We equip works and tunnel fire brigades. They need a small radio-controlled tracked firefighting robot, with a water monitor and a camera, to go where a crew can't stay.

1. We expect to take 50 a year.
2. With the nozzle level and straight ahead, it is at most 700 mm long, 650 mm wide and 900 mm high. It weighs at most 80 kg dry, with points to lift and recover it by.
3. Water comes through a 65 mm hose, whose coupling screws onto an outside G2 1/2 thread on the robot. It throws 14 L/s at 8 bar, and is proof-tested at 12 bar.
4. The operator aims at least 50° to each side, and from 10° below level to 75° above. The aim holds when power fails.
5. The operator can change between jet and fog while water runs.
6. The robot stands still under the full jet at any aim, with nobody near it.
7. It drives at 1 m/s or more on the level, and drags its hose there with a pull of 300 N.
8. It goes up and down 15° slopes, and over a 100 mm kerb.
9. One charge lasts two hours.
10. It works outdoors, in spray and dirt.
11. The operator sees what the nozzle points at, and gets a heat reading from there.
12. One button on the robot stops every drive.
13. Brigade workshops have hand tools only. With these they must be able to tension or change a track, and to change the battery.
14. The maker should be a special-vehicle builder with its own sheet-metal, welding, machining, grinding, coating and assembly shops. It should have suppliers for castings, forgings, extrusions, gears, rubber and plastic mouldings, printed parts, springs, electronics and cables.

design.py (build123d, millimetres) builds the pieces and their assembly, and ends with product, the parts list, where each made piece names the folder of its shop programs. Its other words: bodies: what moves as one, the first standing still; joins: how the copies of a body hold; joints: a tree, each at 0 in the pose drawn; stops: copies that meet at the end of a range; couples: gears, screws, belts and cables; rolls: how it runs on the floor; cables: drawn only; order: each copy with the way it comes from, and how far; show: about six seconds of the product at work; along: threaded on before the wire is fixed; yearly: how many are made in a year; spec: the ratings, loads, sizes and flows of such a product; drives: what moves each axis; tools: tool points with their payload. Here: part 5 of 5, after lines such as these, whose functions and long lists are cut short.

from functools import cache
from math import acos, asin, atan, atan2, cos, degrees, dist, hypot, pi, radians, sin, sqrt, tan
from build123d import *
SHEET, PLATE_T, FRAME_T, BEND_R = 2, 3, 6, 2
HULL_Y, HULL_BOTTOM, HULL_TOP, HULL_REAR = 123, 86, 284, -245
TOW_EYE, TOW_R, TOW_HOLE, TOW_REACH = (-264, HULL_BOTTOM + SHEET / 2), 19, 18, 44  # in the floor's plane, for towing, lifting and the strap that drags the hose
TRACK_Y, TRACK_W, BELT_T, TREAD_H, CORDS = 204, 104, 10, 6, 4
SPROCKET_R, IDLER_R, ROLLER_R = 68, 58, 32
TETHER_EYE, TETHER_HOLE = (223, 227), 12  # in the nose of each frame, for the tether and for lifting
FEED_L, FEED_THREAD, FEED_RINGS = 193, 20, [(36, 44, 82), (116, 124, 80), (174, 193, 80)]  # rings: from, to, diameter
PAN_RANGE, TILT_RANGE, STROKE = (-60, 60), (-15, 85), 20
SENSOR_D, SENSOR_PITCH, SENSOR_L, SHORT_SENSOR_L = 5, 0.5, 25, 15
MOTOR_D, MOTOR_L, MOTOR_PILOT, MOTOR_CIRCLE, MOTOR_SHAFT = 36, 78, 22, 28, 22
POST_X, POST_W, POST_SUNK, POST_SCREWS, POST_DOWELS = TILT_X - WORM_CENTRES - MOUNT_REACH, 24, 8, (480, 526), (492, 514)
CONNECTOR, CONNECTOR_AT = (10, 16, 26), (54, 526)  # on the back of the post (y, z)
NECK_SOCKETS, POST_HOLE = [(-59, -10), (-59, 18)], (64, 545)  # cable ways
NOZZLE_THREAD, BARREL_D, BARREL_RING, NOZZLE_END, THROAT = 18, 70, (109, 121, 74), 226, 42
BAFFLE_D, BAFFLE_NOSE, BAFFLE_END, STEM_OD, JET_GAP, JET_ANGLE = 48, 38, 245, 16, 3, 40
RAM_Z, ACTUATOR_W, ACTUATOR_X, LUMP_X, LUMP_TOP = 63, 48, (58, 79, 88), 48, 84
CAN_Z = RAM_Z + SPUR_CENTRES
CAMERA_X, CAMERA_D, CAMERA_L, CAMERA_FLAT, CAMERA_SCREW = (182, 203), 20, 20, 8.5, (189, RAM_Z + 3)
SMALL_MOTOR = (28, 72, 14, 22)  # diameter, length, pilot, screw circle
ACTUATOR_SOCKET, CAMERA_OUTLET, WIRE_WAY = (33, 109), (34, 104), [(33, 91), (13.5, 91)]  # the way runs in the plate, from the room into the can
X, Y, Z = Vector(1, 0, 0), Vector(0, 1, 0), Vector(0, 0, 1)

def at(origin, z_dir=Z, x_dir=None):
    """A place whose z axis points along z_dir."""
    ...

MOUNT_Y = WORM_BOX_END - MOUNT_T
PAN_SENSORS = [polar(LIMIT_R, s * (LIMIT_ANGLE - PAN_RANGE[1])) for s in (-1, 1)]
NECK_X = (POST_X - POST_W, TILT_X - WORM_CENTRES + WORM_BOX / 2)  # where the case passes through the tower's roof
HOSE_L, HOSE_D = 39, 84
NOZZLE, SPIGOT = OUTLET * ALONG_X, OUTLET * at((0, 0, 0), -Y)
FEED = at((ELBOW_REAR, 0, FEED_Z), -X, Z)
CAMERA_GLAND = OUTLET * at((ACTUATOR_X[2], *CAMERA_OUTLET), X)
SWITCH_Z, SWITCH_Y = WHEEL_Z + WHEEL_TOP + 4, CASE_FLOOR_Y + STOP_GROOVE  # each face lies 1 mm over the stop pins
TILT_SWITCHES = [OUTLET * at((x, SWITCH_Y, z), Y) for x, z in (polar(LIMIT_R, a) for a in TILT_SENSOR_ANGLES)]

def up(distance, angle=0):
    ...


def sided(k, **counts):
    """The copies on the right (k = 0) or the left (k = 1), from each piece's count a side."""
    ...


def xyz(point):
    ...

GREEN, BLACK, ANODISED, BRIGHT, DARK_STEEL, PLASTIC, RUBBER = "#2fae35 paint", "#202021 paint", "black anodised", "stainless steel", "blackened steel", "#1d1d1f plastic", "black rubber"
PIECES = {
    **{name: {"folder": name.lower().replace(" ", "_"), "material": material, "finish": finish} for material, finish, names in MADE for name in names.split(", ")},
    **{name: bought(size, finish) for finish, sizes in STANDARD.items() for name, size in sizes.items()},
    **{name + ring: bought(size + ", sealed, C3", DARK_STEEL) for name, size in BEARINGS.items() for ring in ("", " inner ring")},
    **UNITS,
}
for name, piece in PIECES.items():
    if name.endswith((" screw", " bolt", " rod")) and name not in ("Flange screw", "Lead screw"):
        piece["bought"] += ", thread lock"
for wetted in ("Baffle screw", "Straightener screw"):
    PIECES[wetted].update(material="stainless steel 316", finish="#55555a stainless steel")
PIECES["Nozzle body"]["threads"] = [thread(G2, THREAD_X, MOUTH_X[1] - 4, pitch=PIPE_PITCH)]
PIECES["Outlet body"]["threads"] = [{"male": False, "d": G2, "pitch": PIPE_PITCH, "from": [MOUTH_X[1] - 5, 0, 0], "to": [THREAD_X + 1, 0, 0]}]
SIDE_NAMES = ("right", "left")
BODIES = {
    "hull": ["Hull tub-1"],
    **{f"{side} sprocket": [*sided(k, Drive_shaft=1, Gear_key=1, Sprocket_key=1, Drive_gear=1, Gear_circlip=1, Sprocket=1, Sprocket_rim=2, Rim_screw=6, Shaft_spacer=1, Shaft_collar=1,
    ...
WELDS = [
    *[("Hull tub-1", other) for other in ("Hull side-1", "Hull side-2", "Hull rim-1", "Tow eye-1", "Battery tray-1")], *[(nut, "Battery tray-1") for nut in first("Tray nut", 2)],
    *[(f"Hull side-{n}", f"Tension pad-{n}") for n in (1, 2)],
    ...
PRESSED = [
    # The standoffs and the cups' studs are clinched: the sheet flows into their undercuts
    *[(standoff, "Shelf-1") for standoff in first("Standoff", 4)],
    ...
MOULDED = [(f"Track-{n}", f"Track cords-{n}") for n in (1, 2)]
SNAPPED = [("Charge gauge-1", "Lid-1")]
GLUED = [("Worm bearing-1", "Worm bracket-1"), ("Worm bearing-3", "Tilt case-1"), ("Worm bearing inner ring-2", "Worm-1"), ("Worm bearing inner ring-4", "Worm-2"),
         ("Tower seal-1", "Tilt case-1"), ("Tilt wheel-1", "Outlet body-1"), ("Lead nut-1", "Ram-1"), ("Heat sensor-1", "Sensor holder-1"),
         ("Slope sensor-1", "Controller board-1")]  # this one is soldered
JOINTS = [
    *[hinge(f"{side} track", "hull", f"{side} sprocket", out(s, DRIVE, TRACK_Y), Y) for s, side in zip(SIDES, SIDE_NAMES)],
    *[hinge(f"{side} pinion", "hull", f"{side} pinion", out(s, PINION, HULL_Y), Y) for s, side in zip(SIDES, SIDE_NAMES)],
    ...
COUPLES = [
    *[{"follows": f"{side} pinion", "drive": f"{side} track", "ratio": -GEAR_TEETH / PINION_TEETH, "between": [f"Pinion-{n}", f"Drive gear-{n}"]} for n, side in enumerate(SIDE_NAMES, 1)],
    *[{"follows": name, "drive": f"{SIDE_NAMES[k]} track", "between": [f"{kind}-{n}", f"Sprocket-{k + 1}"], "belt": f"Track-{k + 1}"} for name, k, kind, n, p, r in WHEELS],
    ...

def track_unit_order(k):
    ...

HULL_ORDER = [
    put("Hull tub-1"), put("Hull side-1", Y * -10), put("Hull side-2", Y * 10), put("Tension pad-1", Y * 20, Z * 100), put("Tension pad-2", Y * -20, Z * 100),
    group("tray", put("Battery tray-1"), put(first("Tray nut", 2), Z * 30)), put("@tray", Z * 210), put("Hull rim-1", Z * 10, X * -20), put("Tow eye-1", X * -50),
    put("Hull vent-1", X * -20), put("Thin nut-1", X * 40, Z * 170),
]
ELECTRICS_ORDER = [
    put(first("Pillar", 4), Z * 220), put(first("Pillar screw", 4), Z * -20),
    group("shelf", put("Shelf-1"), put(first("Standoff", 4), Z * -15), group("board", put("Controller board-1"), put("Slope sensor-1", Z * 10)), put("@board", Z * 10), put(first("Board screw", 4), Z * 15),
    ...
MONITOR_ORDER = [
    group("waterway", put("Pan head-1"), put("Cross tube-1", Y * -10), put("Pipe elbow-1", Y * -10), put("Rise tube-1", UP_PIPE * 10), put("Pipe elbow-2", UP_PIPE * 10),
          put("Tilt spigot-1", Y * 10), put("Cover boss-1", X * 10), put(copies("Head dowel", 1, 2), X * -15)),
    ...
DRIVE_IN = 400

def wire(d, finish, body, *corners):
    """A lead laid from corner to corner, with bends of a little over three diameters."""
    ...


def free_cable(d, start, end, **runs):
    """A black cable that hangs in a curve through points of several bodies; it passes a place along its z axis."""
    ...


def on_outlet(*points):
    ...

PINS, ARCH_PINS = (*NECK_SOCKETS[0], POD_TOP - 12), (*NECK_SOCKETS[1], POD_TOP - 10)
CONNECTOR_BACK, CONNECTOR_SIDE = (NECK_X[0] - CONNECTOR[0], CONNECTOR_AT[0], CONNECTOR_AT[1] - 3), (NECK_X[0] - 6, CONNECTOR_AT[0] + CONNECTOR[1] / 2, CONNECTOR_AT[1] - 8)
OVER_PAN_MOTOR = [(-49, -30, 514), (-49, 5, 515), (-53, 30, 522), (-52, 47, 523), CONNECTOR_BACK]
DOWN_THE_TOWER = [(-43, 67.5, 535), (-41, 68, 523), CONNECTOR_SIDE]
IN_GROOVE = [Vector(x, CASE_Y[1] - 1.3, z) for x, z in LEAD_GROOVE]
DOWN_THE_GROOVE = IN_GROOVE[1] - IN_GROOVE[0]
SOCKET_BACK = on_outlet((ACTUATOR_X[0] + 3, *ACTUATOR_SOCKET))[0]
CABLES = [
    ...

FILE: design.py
    free_cable(3, X, -Y, nozzle=[SOCKET_BACK, CAMERA_GLAND * up(-8), CAMERA_GLAND * up(22), *on_outlet((120, 31, 94), (114, 22, 80), (115, 24, 63))],
               sleeve=on_outlet((134, 42, 57), (162, 44, 59), (CAMERA_X[0] - 3, 22, RAM_Z), (CAMERA_X[0] - 3, 12, RAM_Z), (CAMERA_X[0] - 3, 2, RAM_Z))),
    wire(1.6, RUBBER, "nozzle", SOCKET_BACK, *on_outlet((72, *ACTUATOR_SOCKET), (72, 36, 91), (83, WIRE_WAY[0][0] + 0.5, 91), (83, *WIRE_WAY[1]), (ACTUATOR_X[2] + SMALL_MOTOR[1] - 10, *WIRE_WAY[1]),
                                                        (ACTUATOR_X[2] + SMALL_MOTOR[1] - 2, 11, CAN_Z - 8))),
    free_cable(5, -X, (1, -0.1, 0.4), neck=[(*CONNECTOR_BACK[:2], CONNECTOR_AT[1] + 5), (-62, 58, 528), (-79, 42, 525), (-81, 14, 522), (-75, -4, 522), PINS]),
    wire(3, RUBBER, "neck", PINS, (-59, -2, 521), (-59, 10, 521), ARCH_PINS),
    free_cable(3, -X, (-0.3, 1, -1), neck=[*OVER_PAN_MOTOR[::-1], (-53, -47, 510), (-64, -51, 501), (-68, MOUNT_Y - MOTOR_L, 488)]),
    free_cable(2.5, (-0.4, 0.2, 1), (0.5, -1, -0.3), neck=[(1.5, 65, 478), (-1, 67.5, 495), (1, 68.5, 533), at((POST_X - 2, *POST_HOLE), -X), at((NECK_X[0], *POST_HOLE), -X), *DOWN_THE_TOWER]),
    *[free_cable(2.5, Z, X, neck=[(x, y, SWITCH_Z + SENSOR_L), (x + 2, y - 10, 507), (38, -36, 500), (35, -48, 478), (12, -52, 466), (-25, -52, 469), (-43, -50, 495), (-48, -44, 510), *OVER_PAN_MOTOR])
      for x, y in PAN_SENSORS],
    *[free_cable(2.5, Y, (0.5, -1, -0.3), neck=[(p * up(SHORT_SENSOR_L)).position, (p * Location((-10, 0, SHORT_SENSOR_L + 10))).position, (25, 77, 634),
                                                *[at(IN_GROOVE[0] + DOWN_THE_GROOVE * k + (s, lift, 0), DOWN_THE_GROOVE) for k, lift in ((-0.1, 2.7), (0.3, 0), (1, 0))], (-41, 68.5, 548), *DOWN_THE_TOWER]) for s, p in zip((1.4, -1.4), TILT_SWITCHES)],
]

product = {
    "name": "Tracked firefighting robot with water monitor and camera",
    "yearly": 50,
    "pieces": PIECES,
    "bodies": BODIES,
    "joins": [[*pair, kind] for kind, pairs in (("weld", WELDS), ("press", PRESSED), ("overmould", MOULDED), ("snap", SNAPPED), ("glue", GLUED)) for pair in pairs],
    "joints": JOINTS,
    "stops": [{"joint": "pattern", "at": end, "between": [f"Stop screw-{n}", "Nozzle body-1"]} for n, end in ((1, 0), (2, STROKE))],
    "couples": COUPLES,
    "drives": [
        *[{"joint": f"{side} track", "by": sided(k, Track_gearmotor=1, Track_gearmotor_output=1), "rated": 23, "peak": 68, "speed": 900, "brake": True} for k, side in enumerate(SIDE_NAMES)],
        {"joint": "pan", "by": ["Pan gearmotor-1", "Pan gearmotor output-1"], "rated": 20, "peak": 36, "speed": 24},
        {"joint": "tilt", "by": ["Tilt gearmotor-1", "Tilt gearmotor output-1"], "rated": 40, "peak": 60, "speed": 10},
        {"joint": "pattern", "by": ["Pattern gearmotor-1", "Pattern gearmotor output-1"], "rated": 300, "peak": 450, "speed": 6},
    ],
    "rolls": {"along": [1, 0, 0], "wheels": []},
    "tools": [{"on": "Baffle-1", "at": xyz(NOZZLE * up(BAFFLE_END)), "payload_kg": 0.5}],  # the water in the nozzle
    "cables": CABLES,
    "order": HULL_ORDER + track_unit_order(0) + track_unit_order(1) + ELECTRICS_ORDER + MONITOR_ORDER,
    "show": [
        {"move": {"roll": DRIVE_IN, **{f"{side} track": round(degrees(DRIVE_IN / (SPROCKET_R + CORDS))) for side in SIDE_NAMES}}, "seconds": 1.5},
        {"move": {"pan": -45, "tilt": 50}, "seconds": 1.5},
        {"move": {"pattern": STROKE}, "seconds": 0.8},
        {"move": {"pan": 45, "tilt": 20}, "seconds": 1.5},
        {"move": {"pan": 0, "tilt": 0, "pattern": 0}, "seconds": 1.2},
    ],
    "spec": {
        "grams": 70000,
        "volts": 25.6, "watts": 350, "run_hours": 2, "use": "outdoor, wet",  # watts is the mean draw; both tracks at their rating take 900 W
        "mates": [["Feed pipe-1", "G2-1/2"]],
        # 14 L/s at 8 bar push back with 600 N, and the weight holds 135 N m about the sprockets. Standing free, the controller reads the pressure sensor, and
        # keeps the nozzle where the jet leaves the tracks down: level up to 2.3 bar, over 30 degrees at 3.6, over 45 at 5.8, and over 52 at 8; pan counts likewise.
        # Dry, it parks the nozzle at 55 degrees. For 8 bar at any tilt, the frames' nose eyes are tethered to a ground anchor, and below 52 degrees pan keeps within 20.
        # The hose is dragged by a strap to the low tow eye, and the drivers ramp down before the brakes close.
        # On descents of 5 degrees and more, which the slope sensor reads, the controller holds the robot to 0.3 m/s.
        "loads": [{"on": "Baffle-1", "newtons": 600, "way": [-1, 0, 0]}, {"in": "Feed pipe-1", "bar": 12},
                  {"on": "Tow eye-1", "newtons": 1900, "way": [-1, 0, 0], "at": [TOW_EYE[0] - TOW_HOLE / 2, 0, TOW_EYE[1]]},
                  {"on": "Track frame-1", "newtons": 700, "way": [1, 0, -0.5], "at": [TETHER_EYE[0] + TETHER_HOLE / 2, -HULL_Y - FRAME_T / 2, TETHER_EYE[1]]}],
        "flows": [{"of": "water", "bar": 8, "in": xyz(FEED * up(FEED_L + HOSE_L - 5)), "out": xyz(NOZZLE * Location((29, 0, NOZZLE_END + 5)))}],
    },
}
